Hand-over after the visit to the meal-delivery operator.

They want a sidewalk delivery robot to replace couriers on short trips from restaurants to doorsteps. Volume is 800 a year. They will pay if parts and assembly stay under US$ 7,000 each.

**Load.** 25 kg of food, at least 45 litres, including an insulated bag 380 mm square and 240 mm high. Only the right customer may open it, often against a wall or in a queue, so nothing may swing out over people. It must not close on a hand with more than 150 N, and must resist a 300 N tug.

**Pavements.**
- 7 km/h, 15 % ramps and 30 mm lips, fully loaded.
- 80 mm clear under the body, fully loaded and over bumps.
- Turn round on a 1.2 m pavement and pass an 850 mm gap. No longer than 1,150 mm at any time.
- Stop within 1 m on the level, and stand on a 15 % ramp with no power.
- Survive a kerb striking one wheel with 1 kN.
- No more than 85 kg empty; staff push it up van ramps.

**Being seen.** It finds its own way by day and night. Drivers must spot it behind parked cars, so something must show at 1.1 m or higher. Passers-by should see in daylight that it is awake.

**Energy.** One 12-hour shift on a charge. Their depots have 42 V chargers for 36 V packs. Staff must also be able to change the battery in five minutes without lifting the robot, and it must stay put in a 20 g knock.

**Weather.** IP66, −30 to +55 °C, parked outdoors all year.

They repair robots themselves, so wheels and fuses must be reachable with hand tools.

**Design reasoning**

**What a pavement asks**

At the brief's limits the robot weighs 85 + 25 = 110 kg, or 1,079 N. My budget by assemblies is 66 kg empty. Adding up every piece gives nearer 75, so I size for the limit.

A 15 % ramp with 2 % rolling resistance takes 1,079 × 0.168 = 181 N. On four 254 mm tyres that is 5.8 N m each. A laden rear wheel carries about 292 N, and a 30 mm lip then asks 292 × 0.082 m = 24 N m about its edge.

**Turning round on 1.2 metres**

Four fixed wheels would have to skid. With friction of 0.8 that takes 0.8 × 1,079 × 0.33 m = 285 N m. Motors of 20 N m peak give 4 × 157 N × 0.305 m = 192 N m. Six wheels could do it, but they need two more motors and scrub their tyres. Car steering with a 0.66 m wheelbase and 35° of lock needs a circle of 2.3 m.

So all four wheels steer. The pivots stand at x = ±195, y = ±330.5, and each wheel runs 110 mm from its pivot. At atan(330.5/195) = 59.5° of toe-in every axle points at the centre, and the robot spins within a 1.06 m circle.

The same crossed position parks it. On wet paving with friction of 0.4, the tyres hold at least 0.4 × sin 59.5° × cos 59.5° = 17 % of the weight in any direction, and the ramp pulls with 15. Their side force passes through the pivots, so it asks nothing of the steering. That saves two of four friction brakes.

**One steering motor for two wheels**

Front and rear wheels of a side always turn in opposite senses. One crank with 60 mm arms moves both, through two rods and 50 mm levers. This halves the steering motors, which the price aim favours over four independent drives.

With the wheels straight, a pivot turns about 1.32 times as fast as the crank:
- Wheels pushing a kerb at peak torque ask 2 × 157 N × 0.110 m × 1.32 = 46 N m.
- A 1 kN blow asks 1,000 × 0.110 × 1.32 = 145 N m.

The bought 200 W motor with a 50:1 planetary gearbox is rated at 28 N m and holds 80. Then it gives way; its gearbox bears 180 in a shock. Crank and levers are laser-cut S355. The rods are aluminium turnbuckles, so toe is set with the rods in place.

**Wheels that drive, brake and rise**

Gearless hub motors give 8 N m rated and 20 peak. They need no chain or gearbox under the body. At a lip, 20 N m from the wheel itself and 157 N × 0.097 m = 15 from the other axle exceed the 24 needed. Solid tyres cannot puncture.

Each wheel carrier slides on two hardened 12 mm pillars, so the tyre neither leans nor scrubs as it rises. Travel is 20 mm up and 5 down. The 18.5 N/mm spring sinks 84/18.5 = 4.5 mm at a laden rear wheel. Only bush friction damps it; separate dampers would cost four more units.

**Carrying a blow into the frame**

Each pivot turns in two 32005 taper roller bearings in a housing bolted to the deck. A 1 kN blow at hub height bends the 4 mm deck with 1,000 × 148 mm. The 32 mm side flange and the strip beside the pivot's hole have a section modulus of about 900 mm³. That would give 165 MPa, against about 190 for 5052-H32, but the M4 frame screw at y = 335 pierces the rear flange there and leaves about 750 mm³: 197 MPa. So the frame screws beside the pivots must move away from them. Without the flange, half the plate gives 305 MPa. Extruded beams across each pair of pivots take the wheels' sideways moment.

**A roof that opens inside its own outline**

A hinged lid over a 460 mm opening would sweep up to 1.1 m and over the queue. A roller shutter stays within the body. Its 28 extruded slats, at 16.5 mm pitch, travel 462 mm forward under the hood and down behind the face.

A worm gear motor pulls the leading bar by two toothed belts: 0.8 N m / 12.7 mm = 63 N. Its current limit stops it at 80 N. A separate motor lock, rated at 1,000 N, hooks the bar, so belts and worm needn't hold a tug.

**Shapes for 800 robots**

The large skins are 3 mm ASA, vacuum-formed and trimmed. Injection tools of that size would weigh on 800 sets a year, so moulding is kept for smaller pieces such as pods and arm covers. Forming asks for draft: 1.1° on the body, 3° on the belly pan.

Frame pieces are laser-cut and bent aluminium, which needs no tools of its own. Housings, knuckles, axle beams and slats start as extruded profiles. Motor covers are die-cast, since eight per robot make 6,400 a year.

**Power, sight and heat**

A 36 V, 33 Ah pack holds 1,188 Wh. At an average of 95 W that is 12.5 hours. It lies low in the belly and leaves through a rear door, clamped between a stop bar and a latch bar. A small standby supply feeds the steering if the pack fails, so the wheels can still cross.

A lidar, six cameras and four ultrasonic sensors find the way. An LED panel behind a smoked window shows eyes, and two crossed flags rise to 1.24 m.

A fan moves about 25 m³/h through the nose. That air carries 7.7 W/K, so some 60 W raises it 8 K: 63 °C on the hottest day, against 70 for the computer. Sun isn't in that sum: 54 W of it would use up the 7 K left, and the smoked window alone has 0.1 m². The nose's heat must be worked out with it.

**Leads that follow the wheels**

Each 6 mm motor lead leaves through the hollow axle and runs in a wide bow to a sealed socket on the belly pan. A wheel therefore comes off alone. Nose, tail and side panels each have one plug on a slack loop.

**Building and reaching it**

Everything starts on the deck: pivots, steering, electrical units, then cradle and pan from below. The riveted cargo bay follows from above, then curtain, guides, face unit and hood. Side panels, tail and nose close the body. Wheels, battery and flags come last. For the fuses, eight screws and one plug free the nose.

**Against the brief**

The changes still asked for below aren't in the model that follows; the rear brakes, the deck's frame screws, the steering gearbox's test, the sum of the nose's heat and the pricing hold up its release, and so do the buyer's answers on packs, plugs and rain.

- Cargo: met. About 53 litres; the box's floor is about 436 × 432 mm inside. The bag fits once the loose divider is lifted out.
- 25 kg payload: wheels and springs carry it by calculation; the bay's floor is to be tested.
- Right customer: the motor lock opens only on the robot's command; recognising the customer is software, to be tested.
- Opening: met; nothing leaves the outline. Closing force: 80 N by current limit, to be tested.
- 300 N tug: lock rated at 1,000 N; bar and guides to be tested.
- Speed: met, 8 km/h. Ramp: met by torque.
- Lip: met by calculation, to be tested. With the wheels straight I estimate 61 N m at the crank. At 30° of toe-out that would grow to about 82, just over the 80 that the steering motor holds. So the crank's buffers end toe-out at a ratio of 1.5, for 61 × 1.5 / 1.32 = 69 N m. The steering stays 2° of the crank short of them, which leaves 14° of toe-out and curves of about 1.5 m radius; tighter turns are made on the spot.
- Clearance: met, 87 mm under the suspension's pillars at full bump.
- Turning: met, 1.06 m. Gap and length: met, 745 and 1,015 mm at the worst steering angles.
- Stopping: missed if the controllers fail. While they work it takes 0.83 m from 8 km/h in 0.75 s, which leaves them 0.075 s to react, to be tested. If they fail, the motors' phases are shorted only after 2 s, and that only slows it to a creep. So both rear wheels need spring-applied brakes that close at once in such a failure; their torque and room are to be worked out.
- Parking: to be tested. By calculation it doesn't slide, but 17 % against 15 is a thin margin, and only rolling resistance stops it swinging about its centre across a slope. The rear brakes stop the swing, and add to the hold as far as the steering, without power, keeps those two wheels from turning on their pivots.
- 1 kN blow: missed in the deck's rear flanges until their screws move, and on the tyre's shoulder at full toe-out. At 30° of toe-out the ratio would be 1.78 and the crank would see 196 N m, over the gearbox's 180. The earlier stop brings that to 110 × 1.5 = 165 for a blow on the tyre's middle. On its shoulder, 132 mm from the pivot, it is still 198, so the gearbox must pass a test at that or give way to a stronger one.
- Mass: met as drawn, about 75 kg of 85. A 57 Ah pack would add some 8 × 24 / 33 = 6 kg, and the brakes theirs, so it must be summed again with them. Staff must switch the robot on to push it, since without power its wheels stand crossed.
- Finding its way by day and night: to be tested.
- Visibility: two flags reach the height. The first is a flat sheet set nearly across the robot, and shows drivers at the side only 39 mm of its 115. So the second stands at right angles to it on the same rod, and both carry yellow reflective film for the night. They are cut from polycarbonate, since the film's adhesive wouldn't hold on polypropylene. This is to be tested, as are the eyes in daylight.
- 12 hours: missed in hard frost, where a 60 W heater leaves 1,188 / 155 = 7.7 hours, and in any weather once the rear brakes are in. Even a new pack in mild weather leaves only 4 % at the assumed 95 W, and holding two brakes open takes some 15 W by my estimate, which leaves 1,188 / 110 = 10.8 hours. In hard frost the heater then leaves 7.0. That would take at least 170 × 12 / 36 = 57 Ah, for which room is still to be found, and a stronger latch bar; may staff change packs mid-shift instead?
- Charging voltage: met, 42 V. The socket takes a keyed plug with a pilot pin, so the buyer must say whether their chargers can be given one. Battery change: four door screws and a thumb screw; the time is to be tested.
- 20 g: latch bar at 268 MPa of 355; the whole mounting is to be tested.
- IP66: missed for the cargo space, since the shell is aired and drains. The buyer must say whether rainproof is enough there, or the box needs a sealed lid, and walls without finger holes and divider slots. Pan, control case, wheels and pivots are sealed, to be tested.
- −30 to +55 °C: to be tested, once the sun's heat in the nose is worked out.
- Repair with hand tools: met for wheels and fuses.
- Cost: not costed; parts and assembly must be priced against the US$ 7,000 before release. Two steering motors, only two friction brakes, vacuum-formed skins and bent sheet serve it.

design.py (build123d, millimetres) builds the pieces and their assembly, and ends with product, the parts list, where each made piece names the folder of its shop programs. Its other words: bodies: what moves as one, the first standing still; joins: how the copies of a body hold; joints: a tree, each at 0 in the pose drawn; stops: copies that meet at the end of a range; loops: pins that close a linkage; couples: gears, screws, belts and cables; rolls: how it runs on the floor; springs: their two ends; cables: drawn only; order: each copy with the way it comes from, and how far; show: about six seconds of the product at work; along: threaded on before the wire is fixed; bends: pressed aside as the other moves; carries: the load of its use; yearly: how many are made in a year; spec: the ratings, loads, sizes and flows of such a product; drives: what moves each axis; tools: tool points with their payload; tolerances: datums, sizes and fits that matter, by piece. Part 1 of 6:

FILE: design.py
"""Four-wheeled sidewalk delivery robot: sprung, steered hub-motor wheels under a shuttered cargo body."""
import functools
import math

from build123d import *


# Body. The face looks to -y; +x is the robot's left.
HALF, FLOOR, ROOF, WALL = 281, 270, 652, 3
FACE_Y, LEAN, CROWN, TAIL_Y = -449, 5, 2000, 420
R_NOSE, R_TAIL, R_TOP, R_LOW = 105, 55, 38, 46
FRONT_SEAM, REAR_SEAM, SEAM = -296, 362, 0.6
LIP_X, TAB_X, TAB_Y, TAB_LONG, TAB_R = 235, 217, 245, 80, 4  # edges and screw tabs of the side panels
WINDOW_W, WINDOW_H, WINDOW_Z, WINDOW_R = 434, 248, 484, 42
WINDOW_BEAD, WINDOW_SEAM, FACE_SCREW_X, FACE_SCREW_Z = 4, 3.4, 185, (438, 581)
FACE_POST, FACE_WASHER = 28, (4.2, 9, 2.5)
MASK_T, MASK_LAP, BOND, DRAFT, NOSE_REST = 2, 10, 1.1, 1.1, -302
FACE_CAMERA_Z, SIDE_CAMERA, LENS_D, SONAR_D = 567, (-266, 568), 16, 19
MARKER, MARKER_LONG = (-230, 610), 90
SPEAKER, SPEAKER_FRAME, GRILLE_PITCH = (-249, 404), (58, 74), 8
POD_X, POD_Z, POD_TIP, POD_BACK, POD_FOOT = 178, 309, -449, -406, (5.7, -5, 67, 46, 16.3)
ANTENNA, ANTENNA_TOP, ANTENNA_LEAD = (-182, 388), 665, (-182, 393)
SKIRT_Z, SKIRT_TOP, SKIRT_LOW, SKIRT_HIGH = 241, 292.5, 165, 214
TAIL_CAMERAS, TAIL_SONARS, STOP_BUTTON = [(-120, 575), (120, 575)], [(-190, 345), (190, 345)], (0, 545)
TAIL_POSTS = [(x, z) for x in (-160, 160) for z in (380, 600)] + [(0, STOP_BUTTON[1] + z) for z in (-32, 32)]
KEY_SWITCH, CHARGE_SOCKET, TERMINAL_CAP, LEAD_TURN = (70, 440), (-70, 470), (50, 34), 18
TERMINAL_CAPS = [(x + LEAD_TURN, z) for x, z in (STOP_BUTTON, KEY_SWITCH, CHARGE_SOCKET)]
HOOKS, HOOK_H, HOOK_SLIDE = [(y, 577) for y in (-40, 130, 290)], 24, 12
PANEL_PLUG, NOSE_PLUG, TAIL_PLUG, SHELL_PLUG = (-120, 530), (-325, 372), (205, 470), (44, 30, 14)
# Hood, lidar and flag
HOOD_HALF, HOOD_FRONT, HOOD_REAR, HOOD_TOP, HOOD_BRIM, HOOD_RIM = 250, -393, -112, 712, 6.2, ROOF + 1
HOOD_DROP, HOOD_FALL = 3.2, (-305, -378)  # the rim follows the nose down
LIDAR_Y, LIDAR_D, LIDAR_FOOT, LIDAR_CAP, HEIGHT = -281, 103, 759, 835, 851
COLLAR_FOOT_D, COLLAR_TOP_D, COLLAR_TOP, COLLAR_BOLTS_R = 134, 109, 768, 57.5
FLAG_X, FLAG_Y, FLAG_FOOT, SOCKET_STEP, SOCKET_TOP, ROD_D, ROD_TOP = 164, -152, 677, 721, 746, 5, 1217
FLAG_HEADING, FLAG_LOW, FLAG_T, CLIP_Z = 20, 1037, 0.8, (1068, 1208)
FLAG_OUTLINE = [(5, 0), (22, 0), (120, 76), (118, 176), (88, 206), (5, 178)]  # clear of the other flag's clips
FLAG_STEP, FLAG_FILM, FLAG_FILM_AT = 12, (85, 100, 0.4), (67.5, 125)  # the second flag hangs a clip's height lower
# Belly pan
CLEARANCE, TUNNEL, PAN_FRONT, PAN_CHIN, PAN_REAR, PAN_DRAFT = 112, 132, -378, -318, 358, 3
BULGE, BULGE_LOW, BULGE_TOP_Y, BULGE_LOW_Y, PAN_R = 230, 216, 186, 118, 22
DOOR_Z, DOOR_W, DOOR_H, DOOR_SCREWS = 198, 196, 130, [(x, z) for x in (-89, 89) for z in (-45, 45)]
SOCKET_X, SOCKET_Z, PORT_GASKET, PAN_GAP, PAN_SEAL = 152, 195, (1.5, 1.2), 6.1, (12, 10)  # the wheels' connectors, their gaskets free and squeezed, and the foam on the pan's rim
PAN_SEAL_OUT, PAN_SEAL_DOOR = 2.5, 1  # the foam stands out beyond the rim, and is set back from the battery door
GASKET_T, DOOR_GAP, DOOR_LIP, BATTEN, WASHER_T = 3, 2, 12, 8, 1.5
# Running gear
PIVOT_X, PIVOT_Y, REACH, TYRE_R, TYRE_W = 195, 330.5, 110, 127, 52
TOE_IN, TOE_OUT, BUMP, DROOP = 60, 14, 20, 5
COVER_IN, COVER_OUT, COVER_HALF, COVER_LOW, COVER_TOP, COVER_WALL, COVER_BEVEL = -47, 76, 47, 172, 262, 2.5, 20
# Suspension: each wheel's carrier is a frame round the knuckle's tongue, and slides straight up on two pillars, so that the tyre neither scrubs nor leans.
# Its greased bushes lie 108 apart: the laden wheel puts 120 N on each level, and their friction of about 20 N damps it.
# The spring gives 18.5 N/mm: 130 N as drawn (empty), 215 N at the laden rear (4.6 mm up), 500 N on the pads.
BLOCK_IN, BLOCK_OUT, BLOCK_HALF, BLOCK_LOW, BLOCK_TOP, BLOCK_R, BLOCK_HEEL, APRON_T, APRON_R = 30, 68, 40.5, 101, 141, 24, 12, 3, 4.5
WEB_IN, WEB_LOW, WEB_TOP, WEB_HALF, COVER_DRAFT = -30, 202, 216, 43.8, 1
PAD_W, PAD_LONG, PAD_T = 30, 17, 3
GUIDE_OUT, GUIDE_HALF, GUIDE_LOW, GUIDE_NECK = 66, 36.5, BLOCK_TOP + PAD_T + BUMP, (23, 5)
YOKE_LOW, YOKE_TOP, YOKE_R = WEB_TOP + PAD_T + DROOP, 236, 8
PILLAR_X, PILLAR_Y, PILLAR_D, PILLAR_LONG, PILLAR_FOOT, PILLAR_BOND = 49, 25, 12, 150, 107, 0.15
BUSH_D, BUSH_LONG, BUSH_LOW, SCRAPER_D, SCRAPER_H = 14, 10, 117, 18, 4
SPRING_D, SPRING_WIRE, SPRING_LOW, SPRING_TOP, SPRING_FREE, SPRING_COILS = 26, 3.6, 139, 211, 79, 8.25
COVER_SCREWS, COVER_SCREW_Z, SET_SCREWS, EARTH_SCREW, PILLAR_SCREW_Z = (-20, 15), 209, (44, 60), (63, 134), 190
HOUSING_D, HOUSING_LOW, HOUSING_TOP, LOW_BEARING, TOP_BEARING = 58, 226, 295, 250, 272
HOUSING_BOLTS = [(x, y) for x in (-28, 28) for y in (-25, 25)]
FLANGE_D, FLANGE_TOP, FLANGE_BOLTS_R, HEX = 52, 224, 20, 19
TAPER_BORE, TAPER_D, TAPER_W = 25, 47, 15  # taper roller bearing 32005
# Steering linkage: one crank turns both pivots of a side in opposite senses, within 0.2 deg. In toe-out it meets its buffer at 12 deg, where a pivot turns 1.5 times as fast
CRANK_X, CRANK_Y, CRANK_R, CRANK_ANGLES, CRANK_RANGE, CRANK_T = 160, -7, 60, (196, 18), (-51.6, 10), 15
LEVER_R, LEVER_ANGLES, LEVER_TOP, LEVER_T, ROD_LONG, ROD_THREAD = 50, (213, 166), 306, 10, 292, 25
BALL_Z, ROD_FLATS, BUFFER_R, BUFFER_D, BONDED_SEAL = 313.6, 12, 60, 20, 1
STOP_FOOT, STOP_NECK, STOP_H, STOP_THREAD = (26, 5), 14, 25, 14
# With the wheels straight, a kerb at their peak torque asks 46 N m of a crank, a 30 mm lip 61, a blow of 1 kN on a tyre 145. At the toe-out buffer these are 52, 69 and 165, and 198 for a blow on the tyre's shoulder.
# The motor holds 80 and then gives way; its gearbox bears 180, so it must pass a test at 198 or give way to a stronger one.
REDUCER_D, REDUCER_FLANGE, REDUCER_BOLTS_R, REDUCER_RING, OUTPUT_D, OUTPUT_BOLTS_R = 64, (96, 8), 39.5, (88, 1.5), 40, 15.75  # output flange ISO 9409-1-31.5
SENSOR_D, SENSOR_H, SENSOR_ROTOR, SENSOR_EAR, SENSOR_SCREWS = 68, 10, 47, 3, [(-REDUCER_BOLTS_R, 0), (REDUCER_BOLTS_R, 0)]
ROTOR_LOW, ROTOR_H, ROTOR_PLAY, ROTOR_SCREW, ROTOR_SCREW_Z, ROTOR_SCREW_ANGLES = 1, 12.5, 0.05, (3, 3), 9.5, (90, 180)  # the encoder's magnetic ring, over the deck
# Hub motor, about its axle; z = 0 is the tyre's middle
AXLE_D, AXLE_END, AXLE_BORE, SHOULDER_D, SHOULDER, AXLE_FLAT = 17, -90, 9, 22, 7.5, 7
STATOR_STOP, STOP_COLLAR_D, HUB_HALF, STATOR_HUB, PORT_W, MOTOR_LEAD = 5, 25, 7, 18, 6, 6
RING_BORE, READER_PEGS, MAGNET_STOP = 41, [(29, -3), (29, 3)], (130, 11.8)
RIM_D, RIM_BORE, RIM_HALF, RIM_BOLTS_R, BEAD_D, BEAD_TOP = 152, 132, 17, 71, 160, 20.5
STATOR_D, STACK, SLOTS, MAGNETS, COIL_END, SPIGOT_LOW = 119, 22, 27, 30, 15.5, 12
TYRE_BORE, HUB_PRESS, PIVOT_PRESS, STATOR_PRESS = 148, 0.015, 0.06, 0.015  # the tyre is stretched onto its rim; interference of the press fits
HUB_BEARING_D, HUB_BEARING_W, HUB_SEAL_D, SEAL_W, BOSS_TOP = 35, 10, 32, 7, 26  # ball bearing 6003
DISC_D, DISC_PLATE_D, DISC_TOP, DISC_RIM, DISC_SCREWS_R, DISC_EYE = 157, 101, 28.5, BEAD_TOP + 0.8, 32, 11
# Frame
DECK_LOW, DECK_T, DECK_FRONT, DECK_REAR, DECK_FLANGE_TOP, SHEET = 273, 4, -398, 374, 305, 2
DECK_TOP = DECK_LOW + DECK_T
DECK_FLANGE_FRONT, DECK_FLANGE_REAR, DECK_NOTCH_X, DECK_NOTCH_R = -362, 370, 227, 6  # the flanges run past the pivot housings' screws, and end in round notches
BEAM_HALF, BEAM_H, BEAM_RIB, BEAM_END, BEAM_TOP = 42, 17, 8, 231, DECK_TOP + DECK_T
LOUVRES, LOUVRE, AIR_SLOTS = [(i * 175, j * 229) for i, j in ((-1, -1), (1, -1), (1, 1), (-1, 1))], (80, 8), (5, 14, 60, 10)  # the first is the intake; slots: count, pitch, length, width
SPINE_HALF, SPINE_REAR, SPINE_SCREWS = 55, 285, [(x, y) for x in (-67, 67) for y in (-100, 250)]
LIDS, LID, LID_OPENING, LID_HOLES = [(s * 158, 130) for s in (1, -1)], (154, 502), (138, 462), [(x, y) for x in (-60, 60) for y in (-243, 243)]
BRACKET_Z, BRACKET_H = 549, 30
FRAME_X, FRAME_FRONT, FRAME_LOW, FRAME_TOP, FRAME_SCREW_Z = 240, -350, 283, 644, 296
FRAME_SCREWS = (-305, -200, -90, 90, 200, 335)
FRAME_WINDOWS = [(-227, 94, 465, 240)] + [(y, wide, 450, 190) for y, wide in ((-42, 84), (120, 160), (285, 90))]  # the scuppers run down between them
REAR_WINDOWS = [(-150, 100, 490, 150), (0, 240, 375, 50)]
BAY_FRONT, BAY_LONG, BAY_FLOOR, FLANGE = -135, 520, 329, 24
BAY_REAR = BAY_FRONT + BAY_LONG
FLOOR_RIVETS = [(y, BAY_FLOOR - 14) for y in (-110, 125, 360)]
FRONT_RIVETS = [(BAY_FRONT - 16, z) for z in (350, 460, 570)]
REAR_RIVETS = [(BAY_REAR - 12, z) for z in (350, 460, 570)]
CARRIER_SCREWS = [(FRAME_FRONT + 10, z) for z in (425, 505)]
PANEL_SCREWS = [(TAB_X + 8, s * (TAB_Y + d)) for s in (-1, 1) for d in (-28, 28)]
NOSE_SCREWS = [(x, -390) for x in (-126, -42, 42, 126)]
WIRE_HOLES, WIRE_HOLE, BRIDGE_HOLE = [(-80, -215), (80, -215)], 32, 20
BRIDGE_TOP, BRIDGE_FRONT, BRIDGE_REAR, BRIDGE_SCREWS, BRIDGE_WIRES = 649, -299, -124, [(-265, 620), (-205, 620)], (0, -342)
LIDAR_SCREWS = [(x, y) for x in (-15, 15) for y in (-12, 12)]
POST_SCREWS, POST_W, POST_LONG, POST_WALL = [(-22, 0), (22, 0), (0, -15), (0, 15)], 60, 44, 4
RIB_Y, RIB_HALF, RIB = -245, 225, (20, 10, 2)
CRADLE_HALF, CRADLE_LOW, CRADLE_FRONT, CRADLE_REAR, CRADLE_SCREWS = 77, 135, -190, 340, (-170, 170, 275)
PAN_POSTS = [(x, y) for x in (-65, 65) for y in (-165, 60, 320)]
PAN_STAYS = [(s * 188, s * y) for s in (1, -1) for y in (-72, 48)] + [(x, -278) for x in (-96, 96)]  # by the walls of the bulges and the chin
PAN_SCREWS, STAY_FLATS, STAY_LONG, STAY_THREAD = PAN_POSTS + PAN_STAYS, 8, DECK_LOW - CLEARANCE - WALL, 10
BATTERY_FRONT, BATTERY_REAR, BATTERY_W, BATTERY_H, SLIDE_Z, SLIDE_SCREWS = -150, 310, 150, 100, 164, (-140, -30, 70, 165, 275)
STOP_BAR, STOP_BAR_Z, LATCH_BAR, LATCH_BAR_Z, BUMPER, PLUG_GAP = (10, 30), 204, (10, 20, 14), 180, (20, 3), 1.5  # the pack is clamped between two bars, and its plug carries nothing
PACK_LEAD, GRIP, SLIP = (6, 60), (116, 48, 40), 2.4  # the pack's lead-in and hand hold; the slots in which acetal rails grow and shrink
CONTROLLER_Y, CONTROLLER_Z, CONTROLLER, CONTROLLER_HOLES = 100, 215, (96, 76), [(x, y) for x in (-43, 43) for y in (-33, 33)]
STEERING_BOARD_Y, STEERING_BOARD_TURN = 6, 90  # the steering controllers stand on end, so that their tall motor plugs go in beside the steering motors
CASE_AT, CASE, CASE_HOLES, CASE_LID, CASE_GASKET = (108, 422), (240, 140, 56), [(x, y) for x in (-112, 112) for y in (-62, 62)], 6, (2, 1.4)
CASE_BOSS, CASE_ENTRIES = 10, [(x, 34) for x in (-84, -28, 28, 84)]
MAIN_AT, MAIN_BOARD, MAIN_HOLES = (21, 0), (170, 110), [(x, y) for x in (-80, 80) for y in (-50, 50)]
MAIN_PLUGS = {"supply": (-50, -40), "right bus": (-8, -47), "left bus": (8, -47), "front sonars": (26, -47), "rear sonars": (44, -47), "lock": (62, -47), "computer": (-50, 39), "shutter": (-8, 47), "switches": (26, 47),
              "right lamp": (44, 47), "left lamp": (58, 47), "stop": (78, 27), "pack": (78, 9), "key": (78, -8), "backup": (78, -24)}
CONTROLLER_PLUGS = {"supply": (12, 29), "motor": (8, -28), "sensors": (-25, -32), "bus in": (-43, 7), "bus out": (-43, -7)}
COMPUTER_AT, COMPUTER_HOLES = (-115, 430), [(x, y) for x in (-80, 80) for y in (-50, 50)]
COMPUTER, FINS, FAN, FAN_HOLES = (180, 120, 45), 18, (80, 25), [(x, y) for x in (-35.75, 35.75) for y in (-35.75, 35.75)]
SAFETY_AT, SAFETY, SAFETY_HOLES = (-90, 5), (45, 60, 30), [(0, -36), (0, 36)]
DISPLAY_AT, DISPLAY_DRIVER, MODEM_AT, MODEM, LONG_HOLES = (-190, 20), (50, 90, 20), (190, 20), (50, 90, 25), [(0, -35), (0, 35)]
CONTACTOR_AT, CONTACTOR, PAIR_HOLES = (0, -PIVOT_Y), (70, 44, 48), [(-28, 0), (28, 0)]
FUSE_AT, FUSE_BOX, FUSE_LID, FUSE_HOLES = (0, -258), (100, 44, 45), (70, 34, 22), [(-43, 0), (43, 0)]
BACKUP_AT, BACKUP, CHOPPER_AT, CHOPPER, WIDE_HOLES = (170, 90), (94, 70, 50), (-170, -90), (94, 70, 24), [(-35, 0), (35, 0)]
CHARGE_DIODE_AT, STEERING_RELAY_AT, RELAY = (172, -95), (-172, 95), (68, 30, 34)
RELAYS_AT = [(i * 172, j * 145) for i, j in ((1, -1), (1, 1), (-1, 1), (-1, -1))]
STANDOFF, BOARD_T, TRAY_Z, TRAY, TRAY_FALL, DRAIN = 8, 1.6, 524, (460, 155, 26), 3, (208, -276)
TRAY_SCREWS, TRAY_Y, TRAY_SEAL = [(x, TRAY_Z + 16) for x in (-190, -70, 70, 190)], BAY_FRONT - SHEET - 1.6, (436, 14, 2)
PANEL_Z, PANEL_HOLES, PIXEL = 470, [(x, y) for x in (-140, 140) for y in (-45, 45)], 10
EYES, EYE_LOW, EYE_ROWS = (-40, 100), -20, (8, 8, 6, 6, 4, 4, 2, 2)
BOX_Y, BOX_W, BOX_LONG, BOX_H, BOX_LOW, BOX_PINS, DIVIDER_Y = 120, 452, 448, 280, BAY_FLOOR + SHEET, (-150, 150), -120
SPINE_WINDOW = (76, 250, 15, 0, BOX_Y)
# Shutter
OPENING, SLAT_Z, SLAT_PITCH, SLAT_HALF, SLATS, SHUT_Y, LEAD = 230, 640, 16.5, 237, 28, 350, 28
STROKE = SLATS * SLAT_PITCH
SEAL_LEAN = 2  # the closing seal's lip is drawn free; the shut bar bends it back
RAIL_FRONT, RAIL_LOW, GROOVE, GROOVE_X = -110, 627, 3.3, 237.5
GUTTER, SCUPPER_D = SLAT_Z - GROOVE - 3.5, 4
SCUPPERS = [(y, GUTTER + SCUPPER_D / 2 + 0.1) for y in (-103, 20, 220, 350)]
BEND_Y, BEND_R, BEND_LOW = -265, 45, 322
RAIL_SCREWS = [(y, RAIL_LOW + 3.1) for y in (-90, 50, 190, 330)]
BEND_SCREWS = [(-130, SLAT_Z - 7), (BEND_Y - BEND_R + 7, 570), (BEND_Y - BEND_R + 7, 350)]
PULLEY_Z, DRIVE_Y, BELT_X, BELT_W, BELT_PITCH, BELT_TEETH, PULLEY_TEETH = 610, -159, 234, 6, 5, 226, 16  # T5 belts
PULLEY_R = PULLEY_TEETH * BELT_PITCH / (2 * math.pi)
IDLER_Y = DRIVE_Y + (BELT_TEETH - PULLEY_TEETH) * BELT_PITCH / 2
CLAMP_X, CLAMP_Y, CLAMP_SCREWS, WORM_HOLES = 221, 336, (-5, 5), [(x, z) for x in (-10, 10) for z in (-38, 12)]
LOCK_Y, LOCK_REACH, LOCK_TOP, LOCK_BODY, LOCK_TURN, LOCK_RAIL = 368, 30, 630, (70, 40), 90, (20, 1.5)
LOCK_SCREWS, LOCK_LEAD, LOCK_PIN, LOCK_PIN_AT = [(x, 616) for x in (-25, 25)], (20, 598), (7, 6), (0, LOCK_Y - LOCK_REACH - SHUT_Y)

UP = (Align.CENTER, Align.CENTER, Align.MIN)
DOWN = (Align.CENTER, Align.CENTER, Align.MAX)
PITCH = {3: 0.5, 4: 0.7, 5: 0.8, 6: 1, 8: 1.25}
BUTTON_HEAD = {3: (5.7, 1.65), 4: (7.6, 2.2), 5: (9.5, 2.75), 6: (10.5, 3.3), 8: (14, 4.4)}  # ISO 7380
CLINCH_NUT = {4: (7.9, 5.4, 2), 6: (11, 8.75, 4)}


def sin(degrees):
    return math.sin(math.radians(degrees))


def cos(degrees):
    return math.cos(math.radians(degrees))


def polar(r, angle, x=0, y=0):
    return x + r * cos(angle), y + r * sin(angle)


def circle_of(r, count, start=0):
    return [polar(r, start + 360 * k / count) for k in range(count)]


def shifted(points, x, y):
    return [(x + u, y + v) for u, v in points]


def level(z):
    return Plane.XY.offset(z)


def across(y):
    """The plane of x and z at y; it looks forward."""
    return Plane.XZ.offset(-y)


def side(x):
    """The plane of y and z at x; it looks left."""
    return Plane.YZ.offset(x)


def drill(plane, points, d, depth):
    """Holes that go from the plane against its normal, or along it if depth is negative."""
    with Locations(*[plane.location * Pos(x, y) for x, y in points]):
        Cylinder(d / 2, abs(depth), align=DOWN if depth > 0 else UP, mode=Mode.SUBTRACT)


def slide_holes(plane, points, d, depth, fixed):
    """Holes for a plastic rail: one is round, the others are slots along the plane's x."""
    drill(plane, [points[fixed]], d, depth)
    with BuildSketch(plane) as slots:
        with Locations(*points[:fixed], *points[fixed + 1:]):
            SlotCenterToCenter(SLIP, d)
    extrude(slots.sketch, amount=-depth, mode=Mode.SUBTRACT)


def tap(plane, points, d, depth):
    """Blind threads, with the tap drill three pitches deeper."""
    drill(plane, points, d, depth)
    drill(plane, points, d - PITCH[d], depth + math.copysign(3 * PITCH[d], depth))


def countersink(plane, points):
    """Seats for countersunk M3 screws."""
    with Locations(*[plane.location * Pos(x, y) for x, y in points]):
        Cone(1.7, 3.45, 1.75, align=DOWN, mode=Mode.SUBTRACT)


def lead_in(plane, points, d, wide=0.5):
    """Chamfers at the mouths of bores that go from the plane against its normal, or along it if wide is negative."""
    with Locations(*[plane.location * Pos(x, y) * Rot(180 * (wide < 0), 0, 0) for x, y in points]):
        Cone(d / 2 - 1, d / 2 + abs(wide), 1 + abs(wide), align=DOWN, mode=Mode.SUBTRACT)


def turn(outline, mode=Mode.ADD):
    """Revolves an outline of (radius, z) about z."""
    with BuildSketch(Plane.XZ) as section:
        Polygon(*outline, align=None)
    revolve(section.sketch, Axis.Z, mode=mode)


def block(xs, ys, zs, mode=Mode.ADD):
    with Locations((min(xs), min(ys), min(zs))):
        Box(*(abs(b - a) for a, b in (xs, ys, zs)), align=Align.MIN, mode=mode)


def rounded(corners):
    """A sketch through corners (x, y) or (x, y, radius)."""
    with BuildSketch() as outline:
        Polygon(*[c[:2] for c in corners], align=None)
        for c in corners:
            if len(c) > 2 and c[2]:
                fillet(outline.vertices().sort_by_distance((*c[:2], 0))[0], c[2])
    return outline.sketch


def folded(line, t):
    """The section of a sheet t thick that lies left of the line, bent at an inside radius of t."""
    ways = [(Vector(b) - Vector(a)).normalized() for a, b in zip(line, line[1:])]
    near, far = [], []
    for k, p in enumerate(line):
        a, b = ways[max(k - 1, 0)], ways[min(k, len(ways) - 1)]
        q = Vector(p) + Vector(-a.Y - b.Y, a.X + b.X) * (t / (1 + a.dot(b)))
        radii = (0, 0) if k in (0, len(ways)) else (2 * t, t) if a.cross(b).Z > 0 else (t, 2 * t)
        near.append((*p, radii[0]))
        far.append((q.X, q.Y, radii[1]))
    return rounded(near + far[::-1])


def prism(plane, sketch, long, mode=Mode.ADD):
    """Extrudes a sketch from the plane along its normal."""
    extrude(plane * sketch, amount=long, dir=plane.z_dir, mode=mode)


def slot(w, h, r, x=0, y=0):
    """A rectangle with round corners about (x, y)."""
    return rounded([(x + i * w / 2, y + j * h / 2, r) for i, j in ((-1, -1), (1, -1), (1, 1), (-1, 1))])


def mirrored(half):
    """An outline that is symmetric about x = 0, from its +x half."""
    return half + [(-c[0], *c[1:]) for c in half[::-1]]


def face_plane(z, behind=0):
    """The leaning plane that touches the middle of the face at height z, or lies that far behind it."""
    return Plane((0, FACE_Y + (z - FLOOR) * sin(LEAN) / cos(LEAN), z), (1, 0, 0), (0, -cos(LEAN), sin(LEAN))).offset(-behind)


# ---------------------------------------------------------------- Skin

@functools.cache
def hull(inset, draft, rests):
    """The white body as one solid, or the room that lies inset inside it. Roof and floor have their heights at the y of rests, and taper from there."""
    with BuildPart() as body:
        ends = []
        for y in (FACE_Y - 50, TAIL_Y - inset):
            high, low = (inset + (rest - y) * sin(draft) for rest in rests)
            ends.append(across(y) * rounded(mirrored([(HALF - high, FLOOR + low), (HALF - high, ROOF - high)])).face())
        loft(ends, ruled=True)
        with BuildSketch(Plane((0, FACE_Y, FLOOR), (1, 0, 0), (0, sin(LEAN), cos(LEAN)))):
            with Locations((0, CROWN)):
                Circle(CROWN - inset)
        extrude(amount=ROOF, both=True, mode=Mode.INTERSECT)
        for front, radius in ((True, R_NOSE), (False, R_TAIL)):
            fillet([e for e in body.edges() if e.bounding_box().size.Z > 300 and e.center().Y * (-1 if front else 1) > 380], radius - inset)
        fillet(body.faces().sort_by(Axis.Z)[-1].edges(), R_TOP - inset)
        fillet(body.faces().sort_by(Axis.Z)[0].edges(), R_LOW - inset)
    return body.part


def snout(inset=0):
    return hull(inset, DRAFT, (NOSE_REST, DECK_FRONT))


def rump(inset=0):
    return hull(inset, -DRAFT, (REAR_SEAM + 4, DECK_REAR))


def flank_section(inset=0):
    """The body's section between the seams, on the left."""
    low, high = (lambda x: FLOOR + inset + (x - FRAME_X + 2 * DECK_T) * sin(DRAFT)), (lambda x: ROOF - inset - (x - FRAME_X) * sin(DRAFT))
    return rounded([(TAB_X - 20, low(TAB_X - 20)), (HALF - inset, low(HALF), R_LOW - inset), (HALF - inset, high(HALF), R_TOP - inset), (TAB_X - 20, high(TAB_X - 20))])


def window_outline(grow=0, z=WINDOW_Z):
    return slot(WINDOW_W + 2 * grow, WINDOW_H + 2 * grow, WINDOW_R + grow, 0, z)


NOTCH_R = 5
NOSE_NOTCHES = [(ROOF, [(74, 64)]), (FLOOR, [(233, 68), (TUNNEL + 8, 84)])]  # height, and steps (half width, depth) from the seam
FRONT_SONARS = [(POD_X, POD_Z), (-POD_X, POD_Z)]


def pod_opening(s):
    x, z, w, h, r = POD_FOOT
    return slot(w + 0.04, h + 0.04, r, s * (POD_X + x), POD_Z + z)


def notch_plane(z):
    return Plane((0, FRONT_SEAM, z), (1, 0, 0), (0, sin(LEAN), cos(LEAN)))


def make_nose():
    with BuildPart() as nose:
        add(snout())
        add(snout(WALL), mode=Mode.SUBTRACT)
        split(bisect_by=across(FRONT_SEAM - SEAM), keep=Keep.TOP)
        prism(across(-380), window_outline(), 100, Mode.SUBTRACT)
        for z, steps in NOSE_NOTCHES:
            for half, deep in steps:
                extrude(notch_plane(z) * slot(2 * half, 2 * deep, NOTCH_R), amount=14, both=True, mode=Mode.SUBTRACT)
        for s in (-1, 1):
            prism(across(-385), pod_opening(s), 100, Mode.SUBTRACT)
        drill(level(FLOOR + 10), NOSE_SCREWS, 4.5, 20)
    return nose.part


FACE = face_plane(WINDOW_Z + 0.5)
FACE_CAMERA = (0, (FACE_CAMERA_Z - FACE.origin.Z) / cos(LEAN))


def face_screws(middle):
    """The window's screws, in the leaning plane whose origin lies at the height middle."""
    return [(s * FACE_SCREW_X, (z - middle) / cos(LEAN)) for s in (-1, 1) for z in FACE_SCREW_Z]


WINDOW_HOLE, MASK_HOLE = 5.5, FACE_WASHER[1] + 2  # the window grows more than the frame as it warms


def face_sheet(grow, front, back, hole):
    """A layer of the face between two depths under the skin, within the window's outline grown by grow."""
    with BuildPart() as sheet:
        prism(FACE, window_outline(grow, 0), -60)
        add(snout(front), mode=Mode.INTERSECT)
        add(snout(back), mode=Mode.SUBTRACT)
        drill(FACE.offset(1), [FACE_CAMERA], LENS_D + 1, 20)
        drill(FACE, face_screws(FACE.origin.Z), hole, 20)
    return sheet.part


def make_window():
    return face_sheet(-WINDOW_SEAM, 0, WALL, WINDOW_HOLE)


def make_window_bead():
    squeeze = (WINDOW_BEAD - WINDOW_SEAM) / 2
    with BuildPart() as bead:  # a square cord, pressed into the seam between window and nose
        prism(FACE.offset(WINDOW_BEAD), window_outline(squeeze, 0) - window_outline(squeeze - WINDOW_BEAD, 0), -60)
        add(snout(WALL - WINDOW_BEAD), mode=Mode.INTERSECT)
        add(snout(WALL), mode=Mode.SUBTRACT)
    return bead.part


MASK_OPENING = (30 * PIXEL, 14 * PIXEL, 6, 0, PANEL_Z - WINDOW_Z)


def make_face_mask():
    with BuildPart() as mask:  # the rebate for the window; it keeps daylight out of the body
        add(face_sheet(MASK_LAP, WALL + BOND, WALL + BOND + MASK_T, MASK_HOLE))
        prism(FACE, slot(*MASK_OPENING), -30, Mode.SUBTRACT)
    return mask.part


def make_window_tape():
    half = MASK_LAP - 0.5
    with BuildPart() as tape:  # it bonds nose and window to the mask, seals their seam, and gives as they warm
        add(face_sheet(half, WALL, WALL + BOND, MASK_HOLE))
        prism(FACE, window_outline(-half, 0), -60, Mode.SUBTRACT)
    return tape.part


TAIL_HOLES = [(TAIL_CAMERAS + [STOP_BUTTON, KEY_SWITCH, CHARGE_SOCKET], LENS_D + 0.2), (TAIL_SONARS, SONAR_D + 0.2), (TAIL_POSTS, 5.5)]


def make_tail():
    with BuildPart() as tail:
        add(rump())
        add(rump(WALL), mode=Mode.SUBTRACT)
        split(bisect_by=across(REAR_SEAM + SEAM), keep=Keep.BOTTOM)
        for points, d in TAIL_HOLES:
            drill(across(TAIL_Y - 10), points, d, 20)
        drill(level(ROOF + 5), [ANTENNA_LEAD], 6, 15)  # antenna lead
    return tail.part


GRILLE = [(SPEAKER[0] + i * GRILLE_PITCH, SPEAKER[1] + j * GRILLE_PITCH) for i in range(-3, 4) for j in range(-4, 5) if abs(i * j) < 12]


TAB_CUT = [(TAB_X - 10, FRONT_SEAM - 10), (LIP_X, FRONT_SEAM - 10), *[corner for y in (-TAB_Y, TAB_Y) for corner in ((LIP_X, y - TAB_LONG / 2, TAB_R), (TAB_X - 5, y - TAB_LONG / 2), (TAB_X - 5, y + TAB_LONG / 2), (LIP_X, y + TAB_LONG / 2, TAB_R))],
           (LIP_X, REAR_SEAM + 10), (TAB_X - 10, REAR_SEAM + 10)]


def make_left_panel():
    with BuildPart() as panel:
        prism(across(REAR_SEAM), flank_section(), REAR_SEAM - FRONT_SEAM)
        prism(across(REAR_SEAM), flank_section(WALL), REAR_SEAM - FRONT_SEAM, Mode.SUBTRACT)
        split(bisect_by=side(TAB_X), keep=Keep.TOP)
        block((0, LIP_X), (FRONT_SEAM - 1, REAR_SEAM + 1), (ROOF - 20, HEIGHT), Mode.SUBTRACT)
        prism(level(FLOOR - 10), rounded(TAB_CUT), 20, Mode.SUBTRACT)
        drill(level(FLOOR + 10), PANEL_SCREWS, 5.5, 20)
        drill(side(HALF), [SIDE_CAMERA], LENS_D + 0.2, 10)
        drill(side(HALF), [MARKER], 4, 10)
        drill(side(HALF), GRILLE, 2.5, 10)
    return panel.part


def make_right_panel():
    return mirror(make_left_panel(), Plane.YZ)


SEAM_LAP, SEAM_SEALS = 7, (FRONT_SEAM - 4, REAR_SEAM + SEAM / 2)
BRACKET_WEB = SEAM_SEALS[0] - SEAM_LAP - 3


def make_seam_seal():
    with BuildPart() as seal:  # a strip behind a seam of the shell, which presses on it
        prism(across(SEAM_LAP), flank_section(WALL - 0.3), 2 * SEAM_LAP)
        prism(across(SEAM_LAP), flank_section(WALL + 1.7), 2 * SEAM_LAP, Mode.SUBTRACT)
        split(bisect_by=side(FRAME_X + 6), keep=Keep.TOP)
    return seal.part


def make_nose_bracket():
    foot, web, pad = FRAME_X + SHEET, BRACKET_WEB, HALF - WALL - SHEET
    with BuildPart() as bracket:  # bonded in the nose; its foot slides onto the side frame, and keeps the seam flush
        prism(level(-BRACKET_H / 2), folded([(foot + 1.5, web + 24), (foot, web), (pad - 0.33, web), (pad - 1.2, web - 14)], SHEET), BRACKET_H)
    return bracket.part


def make_panel_hook():
    toe, pad = FRAME_X - 0.2, HALF - WALL
    with BuildPart() as hook:  # bonded in a side panel; it goes through the side frame, and forward behind it, where the panel's screws keep it
        prism(level(-HOOK_H / 2), folded([(toe - 1, -HOOK_SLIDE - 4), (toe, -SHEET), (pad, -SHEET), (pad, 26)], SHEET), HOOK_H)
    return hook.part


def hood_point(angle, f):
    """A point of the hood's skin, on the way f from the rim (0) to the collar (1)."""
    a, b, middle = HOOD_HALF, (HOOD_REAR - HOOD_FRONT) / 2, (HOOD_REAR + HOOD_FRONT) / 2
    full = 12 if sin(angle) > 0 else 5
    r = (abs(cos(angle)) ** full + abs(sin(angle)) ** full) ** (-1 / full)
    rim = Vector(a * r * cos(angle), middle + b * r * sin(angle))
    top = Vector(*polar(COLLAR_FOOT_D / 2 + 2, angle, 0, LIDAR_Y))
    run = f * (top - rim).length
    rise = HOOD_BRIM * (1 - math.exp(-run / 5)) + (HOOD_TOP - HOOD_RIM - HOOD_BRIM) * (0.7 * f + 0.3 * f * f)
    return rim + (top - rim) * f + Vector(0, 0, HOOD_RIM + rise)


def hood_normal(angle, f):
    along, inward = hood_point(angle + 0.1, f) - hood_point(angle - 0.1, f), hood_point(angle, f + 0.001) - hood_point(angle, f)
    return along.cross(inward).normalized()


def hood_outward(angle):
    normal = hood_normal(angle, 0)
    return Vector(normal.X, normal.Y).normalized()


def hood_ring(points):
    return Wire([Edge.make_spline(points, periodic=True, parameters=list(range(len(points) + 1)))])


def under_rim(rise=0):
    """All that lies under the hood's rim, seen from the side."""
    high, low = HOOD_RIM + rise, HOOD_RIM + rise - HOOD_DROP
    return rounded([(0, high), (HOOD_FALL[0], high), (HOOD_FALL[1], low), (FACE_Y, low), (FACE_Y, FLOOR), (0, FLOOR)])


HOOD_LENS = Plane(hood_point(270, 0.34), (1, 0, 0), hood_normal(270, 0.34))
BROW = 2.5


def flag_boss(inset):
    with BuildPart() as boss:
        with Locations((FLAG_X, FLAG_Y, FLAG_FOOT - inset)):
            Cone(26 - inset / 2, 11 - inset / 2, 18, align=DOWN)
        if not inset:
            fillet(boss.edges().group_by(Axis.Z)[-1], WALL + 1)
    return boss.part


@functools.cache
def hood_body(inset=0):
    steps, rings = (0, 0.02, 0.05, 0.1, 0.17, 0.26, 0.37, 0.5, 0.64, 0.78, 0.9, 1), []
    for f in steps:
        points = [hood_point(k * 5, f) - hood_normal(k * 5, f) * inset for k in range(72)]
        if f == 1:  # mitred to the collar's seat
            points = [hood_point(k * 5, f) - n * inset / (1 + n.Z) for k in range(72) for n in [hood_normal(k * 5, f)]]
            points = [Vector(p.X, p.Y, HOOD_TOP - inset) for p in points]
        if f == 0:
            points = [hood_point(k * 5, 0) - (hood_outward(k * 5) * 0.8 + Vector(0, 0, 0.6)) * inset for k in range(72)]
        rings.append(hood_ring(points))
    foot = hood_ring([hood_point(k * 5, 0) + hood_outward(k * 5) * (1.2 - 0.8 * inset) - Vector(0, 0, HOOD_DROP + 0.3 + 0.8 * inset) for k in range(72)])  # the wall runs on below the rim, to be trimmed
    with BuildPart() as body:
        add([Solid.make_loft(rings), Solid.make_loft([foot, rings[0]], ruled=True)])
        if not inset:
            fillet(body.faces().sort_by(Axis.Z)[-1].edges(), WALL)
        with BuildSketch(HOOD_LENS.offset(-3 - inset)):  # the brow round the hood's camera
            Ellipse(33, 20 - inset / 4)
        with BuildSketch(HOOD_LENS.offset(BROW - inset)):
            Ellipse(14 - inset / 6, 10.5 - inset / 4)
        loft()
        add(flag_boss(inset))
    return body.part


COLLAR_BOLTS = shifted(circle_of(COLLAR_BOLTS_R, 3, 90), 0, LIDAR_Y)
HOOD_HOLE = 100


def make_hood():
    with BuildPart() as hood:
        add(hood_body())
        add(hood_body(WALL), mode=Mode.SUBTRACT)
        prism(side(-HALF), under_rim(), 2 * HALF, Mode.SUBTRACT)
        drill(level(HOOD_TOP), [(0, LIDAR_Y)], HOOD_HOLE, 2 * WALL)
        drill(level(HOOD_TOP), COLLAR_BOLTS, 4.5, 2 * WALL)
        drill(level(FLAG_FOOT), [(FLAG_X, FLAG_Y)], 14.4, 10)
        drill(HOOD_LENS.offset(BROW), [(0, 0)], LENS_D + 0.2, 8)
    return hood.part


def make_hood_seal():
    outer, inner = (Face(hood_ring([hood_point(k * 5, 0) - hood_outward(k * 5) * inset + Vector(0, 0, 1) for k in range(72)])) for inset in (0.4, 4.4))
    flank = extrude(across(FRONT_SEAM) * flank_section(), amount=-FRONT_SEAM, dir=(0, 1, 0))
    with BuildPart() as seal:  # foam tape under the hood's rim, from one end of the wiper round to the other; drawn nearly as squeezed
        extrude(outer - inner, amount=10, dir=(0, 0, -1))
        prism(side(-HALF), under_rim(0.4), 2 * HALF, Mode.INTERSECT)
        block((-OPENING, OPENING), (LIDAR_Y, 0), (FLOOR, HEIGHT), Mode.SUBTRACT)
        add([snout().split(across(FRONT_SEAM), Keep.TOP), flank, flank.mirror(Plane.YZ)], mode=Mode.SUBTRACT)
    return seal.part


COLLAR_WALL, GATE_POCKET = 2.3, (10, 0.8)  # the pocket: wide, deep


def gate_pocket():
    """At the back of the collar's foot. It keeps the gate's vestige off the hood, and the bond's sealant fills it."""
    wide, deep = GATE_POCKET
    with BuildPart() as pocket:
        prism(across(COLLAR_FOOT_D / 2 + 2 * wide), rounded(mirrored([(wide / 2, 0), (wide / 2 - deep, deep)])), 2 * wide + 2 * COLLAR_WALL)
    return pocket.part


def make_collar():
    high, foot, top = COLLAR_TOP - HOOD_TOP, COLLAR_FOOT_D / 2, COLLAR_TOP_D / 2
    with BuildPart() as collar:
        turn([(foot, 0), (top, high), (top - COLLAR_WALL, high), (foot - COLLAR_WALL, 0)])
        add(gate_pocket(), mode=Mode.SUBTRACT)
    return collar.part


def pod_body(inset=0):
    """The blister round a front sonar, on the left; it stands in an opening of the nose."""
    sections = ((POD_BACK, *POD_FOOT), (POD_TIP + 13 + inset / 4, 5.7, -5, 66.4, 45.4, 16), (POD_TIP + inset, 2.5, -2.6, 50 + 1.6 * inset, 35 + 1.2 * inset, 14))
    with BuildPart() as pod:
        loft([across(y) * slot(w - 2 * inset, h - 2 * inset, r - inset, POD_X + x, POD_Z + z).face() for y, x, z, w, h, r in sections], ruled=True)
        for section, radius in zip(sections[1:], (12, 6)):
            fillet(pod.edges().filter_by_position(Axis.Y, section[0] - 0.01, section[0] + 0.01), radius - inset)
    return pod.part


def make_left_pod():
    with BuildPart() as pod:
        add(pod_body())
        add(pod_body(2), mode=Mode.SUBTRACT)
        drill(across(POD_TIP), [(POD_X, POD_Z)], SONAR_D + 0.2, 5)
    return pod.part


def make_right_pod():
    return mirror(make_left_pod(), Plane.YZ)


@functools.cache
def antenna_pod_body(inset=0):
    with BuildPart() as pod:
        loft([level(z) * slot(w - 2 * inset, h - 2 * inset, r - inset, *ANTENNA).face() for z, w, h, r in ((ROOF - 12, 44, 33, 9), (ANTENNA_TOP - inset, 39, 28, 6.5))], ruled=True)
        fillet(pod.edges().group_by(Axis.Z)[-1], 5 - inset)
    return pod.part


def tail_section():
    """The tail's roof edge, seen from the side."""
    roof = lambda y: ROOF - (y - REAR_SEAM - 4) * sin(DRAFT)
    return rounded([(BAY_FRONT, FLOOR), (TAIL_Y, FLOOR), (TAIL_Y, roof(TAIL_Y), R_TOP), (BAY_FRONT, roof(BAY_FRONT))])


def make_antenna_pod():
    with BuildPart() as pod:
        add(antenna_pod_body())
        add(antenna_pod_body(2), mode=Mode.SUBTRACT)
        prism(side(-HALF), tail_section(), 2 * HALF, Mode.SUBTRACT)
    return pod.part


@functools.cache
def skirt_body(inset=0):
    """The white sill under the left side panel."""
    top = FLOOR + 30
    with BuildPart() as skirt:
        prism(across(SKIRT_HIGH + 10), rounded([(LIP_X + 1 + inset, top), (LIP_X + 3 + inset, SKIRT_Z + inset, 3 - inset), (HALF - 10 - inset, SKIRT_Z + inset, 12 - inset), (HALF - 4 - inset, top)]), 2 * SKIRT_HIGH + 20)
        ends = [(SKIRT_LOW - inset / 2, SKIRT_Z - 1), (SKIRT_HIGH - inset * 1.8, FLOOR + 2), (SKIRT_HIGH + 1 - inset * 1.8, top + 1)]
        prism(side(LIP_X), rounded(mirrored(ends)), HALF - LIP_X, Mode.INTERSECT)
    return skirt.part


def make_skirt():
    with BuildPart() as skirt:
        add(skirt_body())
        add(skirt_body(2.4), mode=Mode.SUBTRACT)
        prism(across(REAR_SEAM), flank_section(), 2 * REAR_SEAM, Mode.SUBTRACT)
        split(bisect_by=level(SKIRT_TOP), keep=Keep.BOTTOM)
    return skirt.part


def pan_outline(z, inset):
    """The belly's plan at height z: a tunnel with a bulge on each side."""
    f = (DECK_LOW - z) / (DECK_LOW - CLEARANCE)
    draft = (DECK_LOW - z) * sin(PAN_DRAFT) / cos(PAN_DRAFT)
    slope = lambda top, low: top + (low - top) * f - inset * math.copysign(math.hypot(1, (low - top) / (DECK_LOW - CLEARANCE)), top)
    x, out, end = TUNNEL - draft - inset, slope(BULGE, BULGE_LOW), slope(BULGE_TOP_Y, BULGE_LOW_Y)
    return mirrored([(x, slope(PAN_FRONT, PAN_CHIN)), (x, -end), (out, -end), (out, end), (x, end), (x, PAN_REAR - draft - inset)])


@functools.cache
def pan_body(inset=0, top=DECK_LOW + 20):
    low, high = (Wire.make_polygon([(x, y, z) for x, y in pan_outline(z, inset)]) for z in (CLEARANCE + inset, top))
    walls = [Face(Wire.make_polygon([a @ 0, a @ 1, b @ 1, b @ 0])) for a, b in zip(low.order_edges(), high.order_edges())]
    with BuildPart() as pan:
        add(Solid(Shell([Face(low), Face(high), *walls])).fix())
        upright = lambda: [e for e in pan.edges() if e.bounding_box().size.Z > 100]
        fillet([e for e in upright() if abs(e.center().X) < TUNNEL + 5 and abs(e.center().Y) < BULGE_TOP_Y], 12 + inset)
        fillet([e for e in upright() if abs(e.center().X) > TUNNEL + 50 or abs(e.center().Y) > BULGE_TOP_Y + 50], PAN_R + 5 - inset)
        fillet(pan.faces().sort_by(Axis.Z)[0].edges(), PAN_R - inset)
    return pan.part


DOOR = Plane((0, pan_outline(DOOR_Z, 0)[5][1], DOOR_Z), (-1, 0, 0), (0, cos(PAN_DRAFT), -sin(PAN_DRAFT)))
DOOR_OPENING = (BATTERY_W + 10, BATTERY_H + 10, 8)
DOOR_CUTTER, DOOR_CUTTER_Y = 100, PAN_REAR + 14  # a disc cutter leaves the opening's ends
BULGE_END = (0, DECK_LOW - CLEARANCE, BULGE_LOW_Y - BULGE_TOP_Y)  # the way that a bulge's rear wall looks
SOCKETS_AT = [Plane((i * SOCKET_X, j * pan_outline(SOCKET_Z, 0)[3][1], SOCKET_Z), (1, 0, 0), (0, j * BULGE_END[1], BULGE_END[2])) for i, j in ((1, -1), (1, 1), (-1, 1), (-1, -1))]
VENT = Plane((pan_outline(200, 0)[0][0], 235, 200), (0, 1, 0), (cos(PAN_DRAFT), 0, -sin(PAN_DRAFT)))
PORT_HOLES = [(plane, 16.3) for plane in SOCKETS_AT] + [(VENT, 12.3)]

def make_belly_pan():
    with BuildPart() as pan:
        add(pan_body())
        add(pan_body(WALL, DECK_LOW + 30), mode=Mode.SUBTRACT)
        split(bisect_by=level(DECK_LOW - PAN_GAP), keep=Keep.BOTTOM)
        with BuildSketch(level(DOOR_Z)):  # the battery's way in
            with Locations((0, DOOR_CUTTER_Y)):
                SlotOverall(DOOR_OPENING[0] + 10, DOOR_CUTTER)
        extrude(amount=DOOR_OPENING[1] / 2, both=True, mode=Mode.SUBTRACT)
        drill(DOOR.offset(1), DOOR_SCREWS, 6, 6)
        for plane, d in PORT_HOLES:
            drill(plane.offset(1), [(0, 0)], d, 6)
        drill(level(CLEARANCE + 5), PAN_SCREWS, 5.5, 10)
    return pan.part


def make_pan_seal():
    def rim(inset):
        return rounded([(x, y - PAN_SEAL_DOOR if y > CRADLE_REAR else y, 12 + inset if abs(x) < TUNNEL + 5 and abs(y) < BULGE_TOP_Y + 5 else PAN_R + 5 - inset) for x, y in pan_outline(DECK_LOW - PAN_GAP, inset)])
    wide, high = PAN_SEAL
    with BuildPart() as seal:  # foam tape under the deck; the pan's rim sinks into it
        prism(level(DECK_LOW - high), rim(-PAN_SEAL_OUT), high)
        prism(level(DECK_LOW - high), rim(wide - PAN_SEAL_OUT), high, Mode.SUBTRACT)
    return seal.part


def make_pan_stay():
    with BuildPart() as stay:  # it hangs from the deck, and draws the pan's rim into the foam where the cradle doesn't reach
        with BuildSketch():
            RegularPolygon(STAY_FLATS / 2, 6, major_radius=False)
        extrude(amount=STAY_LONG)
        tap(Plane.XY, [(0, 0)], 4, -STAY_THREAD)
        tap(level(STAY_LONG), [(0, 0)], 4, STAY_THREAD)
    return stay.part


def make_door_batten():
    with BuildPart() as batten:  # it backs the strip of the pan over the opening against the gasket
        Box(DOOR_W - 6, BATTEN, BATTEN, align=DOWN)
    return batten.part


def make_battery_door():
    half = DOOR_H / 2 + 2 * SHEET
    with BuildPart() as door:  # its lips keep it flat on the gasket
        prism(side(-DOOR_W / 2), folded([(-half, DOOR_LIP), (-half, 0), (half, 0), (half, DOOR_LIP)], SHEET), DOOR_W)
        drill(level(SHEET), DOOR_SCREWS, 4.5, SHEET)
    return door.part


def make_door_gasket():
    with BuildPart() as gasket:
        prism(Plane.XY, slot(DOOR_W, DOOR_H, 10), GASKET_T)
        prism(Plane.XY, slot(*DOOR_OPENING), GASKET_T, Mode.SUBTRACT)
        drill(level(GASKET_T), DOOR_SCREWS, 9.4, GASKET_T)
    return gasket.part


def make_flag():
    with BuildPart() as flag:
        prism(Plane.XY, rounded([(x, y, 2) for x, y in FLAG_OUTLINE]), FLAG_T)
        drill(level(FLAG_T), [(11, z - FLAG_LOW) for z in CLIP_Z], 3.2, FLAG_T)
    return flag.part


def make_flag_film():
    wide, high, thick = FLAG_FILM
    with BuildPart() as film:
        prism(Plane.XY, slot(wide, high, 5), thick)
    return film.part


SOCKET_OUTLINE = [(0, 0), (6.5, 0), (7, 0.5), (7, SOCKET_STEP - BRIDGE_TOP - 3), (4.8, SOCKET_STEP - BRIDGE_TOP), (4.8, SOCKET_TOP - BRIDGE_TOP - 0.5), (4.3, SOCKET_TOP - BRIDGE_TOP), (0, SOCKET_TOP - BRIDGE_TOP)]
SOCKET_DEEP = 35


def make_flag_socket():
    with BuildPart() as socket:
        turn(SOCKET_OUTLINE)
        drill(level(SOCKET_TOP - BRIDGE_TOP), [(0, 0)], ROD_D + 0.1, SOCKET_DEEP)
        tap(Plane.XY, [(0, 0)], 5, -16)
    return socket.part


# ---------------------------------------------------------------- Wheels, about the axle; +z is outboard

def make_tyre():
    half, seat, bead = TYRE_W / 2, TYRE_BORE / 2, BEAD_D / 2 + 0.3
    with BuildPart() as tyre:
        with BuildSketch(Plane.XZ):
            with BuildLine():
                Polyline((bead + 2, -half + 4), (bead, -BEAD_TOP), (bead, -RIM_HALF), (seat, -RIM_HALF), (seat, RIM_HALF), (bead, RIM_HALF), (bead, BEAD_TOP), (bead + 2, half - 4))
                for s in (-1, 1):
                    ThreePointArc((bead + 2, s * (half - 4)), (TYRE_R - 26, s * half), (TYRE_R - 9, s * (half - 4)))
                ThreePointArc((TYRE_R - 9, 4 - half), (TYRE_R, 0), (TYRE_R - 9, half - 4))
            make_face()
            for z, r in ((4.5, TYRE_R - 0.4), (12.5, TYRE_R - 2.6)):  # grooves of the tread
                with Locations((r, z), (r, -z)):
                    Rectangle(4, 1.6, mode=Mode.SUBTRACT)
        revolve(axis=Axis.Z)
        drill(level(half + 1), circle_of(92, 36), 7, TYRE_W + 2)  # the holes that cushion a solid tyre
        drill(level(half + 1), circle_of(106, 36, 5), 8, TYRE_W + 2)
        with Locations(*[Rot(0, 0, 7.5 * k) * Pos(TYRE_R - 5, 0, s * 18.5) * Rot(0, -s * 34, 0) for k in range(48) for s in (-1, 1)]):
            Box(5, 2, 13, mode=Mode.SUBTRACT)  # shoulder grooves
        with Locations(*[Rot(0, 0, 7.5 * (k + 0.5)) * Pos(TYRE_R - 0.6, 0, s * 8.5) * Rot(0, -s * 15, 0) for k in range(48) for s in (-1, 1)]):
            Box(3.6, 1, 8, mode=Mode.SUBTRACT)  # sipes
    return tyre.part


def make_rim():
    out, bore, (land, back) = RIM_D / 2, RIM_BORE / 2, MAGNET_STOP
    with BuildPart() as rim:
        turn([(r, s * z) for s in (1, -1) for r, z in [(bore, RIM_HALF - 1), (bore + 0.5, RIM_HALF), (out - 0.5, RIM_HALF), (out, RIM_HALF - 0.5)][::s]])
        turn([(r, -z) for r, z in ((bore, STACK / 2), (land / 2, STACK / 2), (land / 2, back), (bore, back))])  # the magnet ring stops on it
        for s in (-1, 1):
            tap(level(s * RIM_HALF), circle_of(RIM_BOLTS_R, 6), 4, s * 10)
    return rim.part


SPIGOT_R, RING_GROOVE = RIM_BORE / 2 - 0.03, (RIM_BORE / 2 - 1.15, SPIGOT_LOW + 1.2, SPIGOT_LOW + 3.4)  # O-ring 1.5
BEARING_TOP = SHOULDER + HUB_BEARING_W
DISC_SCREWS = circle_of(DISC_SCREWS_R, 3, 30)


def motor_cover_casting():
    """As it leaves the die, with stock on the spigot, the joint face and the bores."""
    with BuildPart() as casting:
        turn([(12, BOSS_TOP), (20.6, BOSS_TOP), (21, 22.5), (60, 22.5), (64, BEAD_TOP), (BEAD_D / 2 - 0.2, BEAD_TOP), (BEAD_D / 2, RIM_HALF - 0.5), (SPIGOT_R + 0.7, RIM_HALF - 0.5), (SPIGOT_R + 0.4, SPIGOT_LOW - 0.4),
              (62.8, SPIGOT_LOW - 0.4), (62.3, 18), (59.5, 19.5), (22.5, 19.5), (21.4, 18.4), (20.8, SHOULDER - 0.4), (17.1, SHOULDER - 0.4), (16.6, BEARING_TOP - 0.5), (15.6, BEARING_TOP - 0.5), (15.2, BEARING_TOP + SEAL_W - 0.5), (11.8, BEARING_TOP + SEAL_W - 0.5)])
        with Locations(*[(x, y, 21) for x, y in DISC_SCREWS]):  # bosses for the wheel disc
            Cone(4.2, 3.9, BOSS_TOP - 21, align=UP)
            Cone(3.8, 4.2, 5.5, align=DOWN)
    return casting.part


MOTOR_COVER_OUTSIDE = [(BEAD_D / 2 + 1, RIM_HALF), (SPIGOT_R, RIM_HALF), (SPIGOT_R, SPIGOT_LOW + 0.4), (SPIGOT_R - 0.4, SPIGOT_LOW), (61, SPIGOT_LOW)]
HUB_SEAT = (HUB_BEARING_D - HUB_PRESS) / 2
MOTOR_COVER_BORE = [(22, SHOULDER), (HUB_SEAT + 0.4, SHOULDER), (HUB_SEAT, SHOULDER + 0.4), (HUB_SEAT, BEARING_TOP), (HUB_SEAL_D / 2, BEARING_TOP), (HUB_SEAL_D / 2, BEARING_TOP + SEAL_W), (11, BEARING_TOP + SEAL_W)]
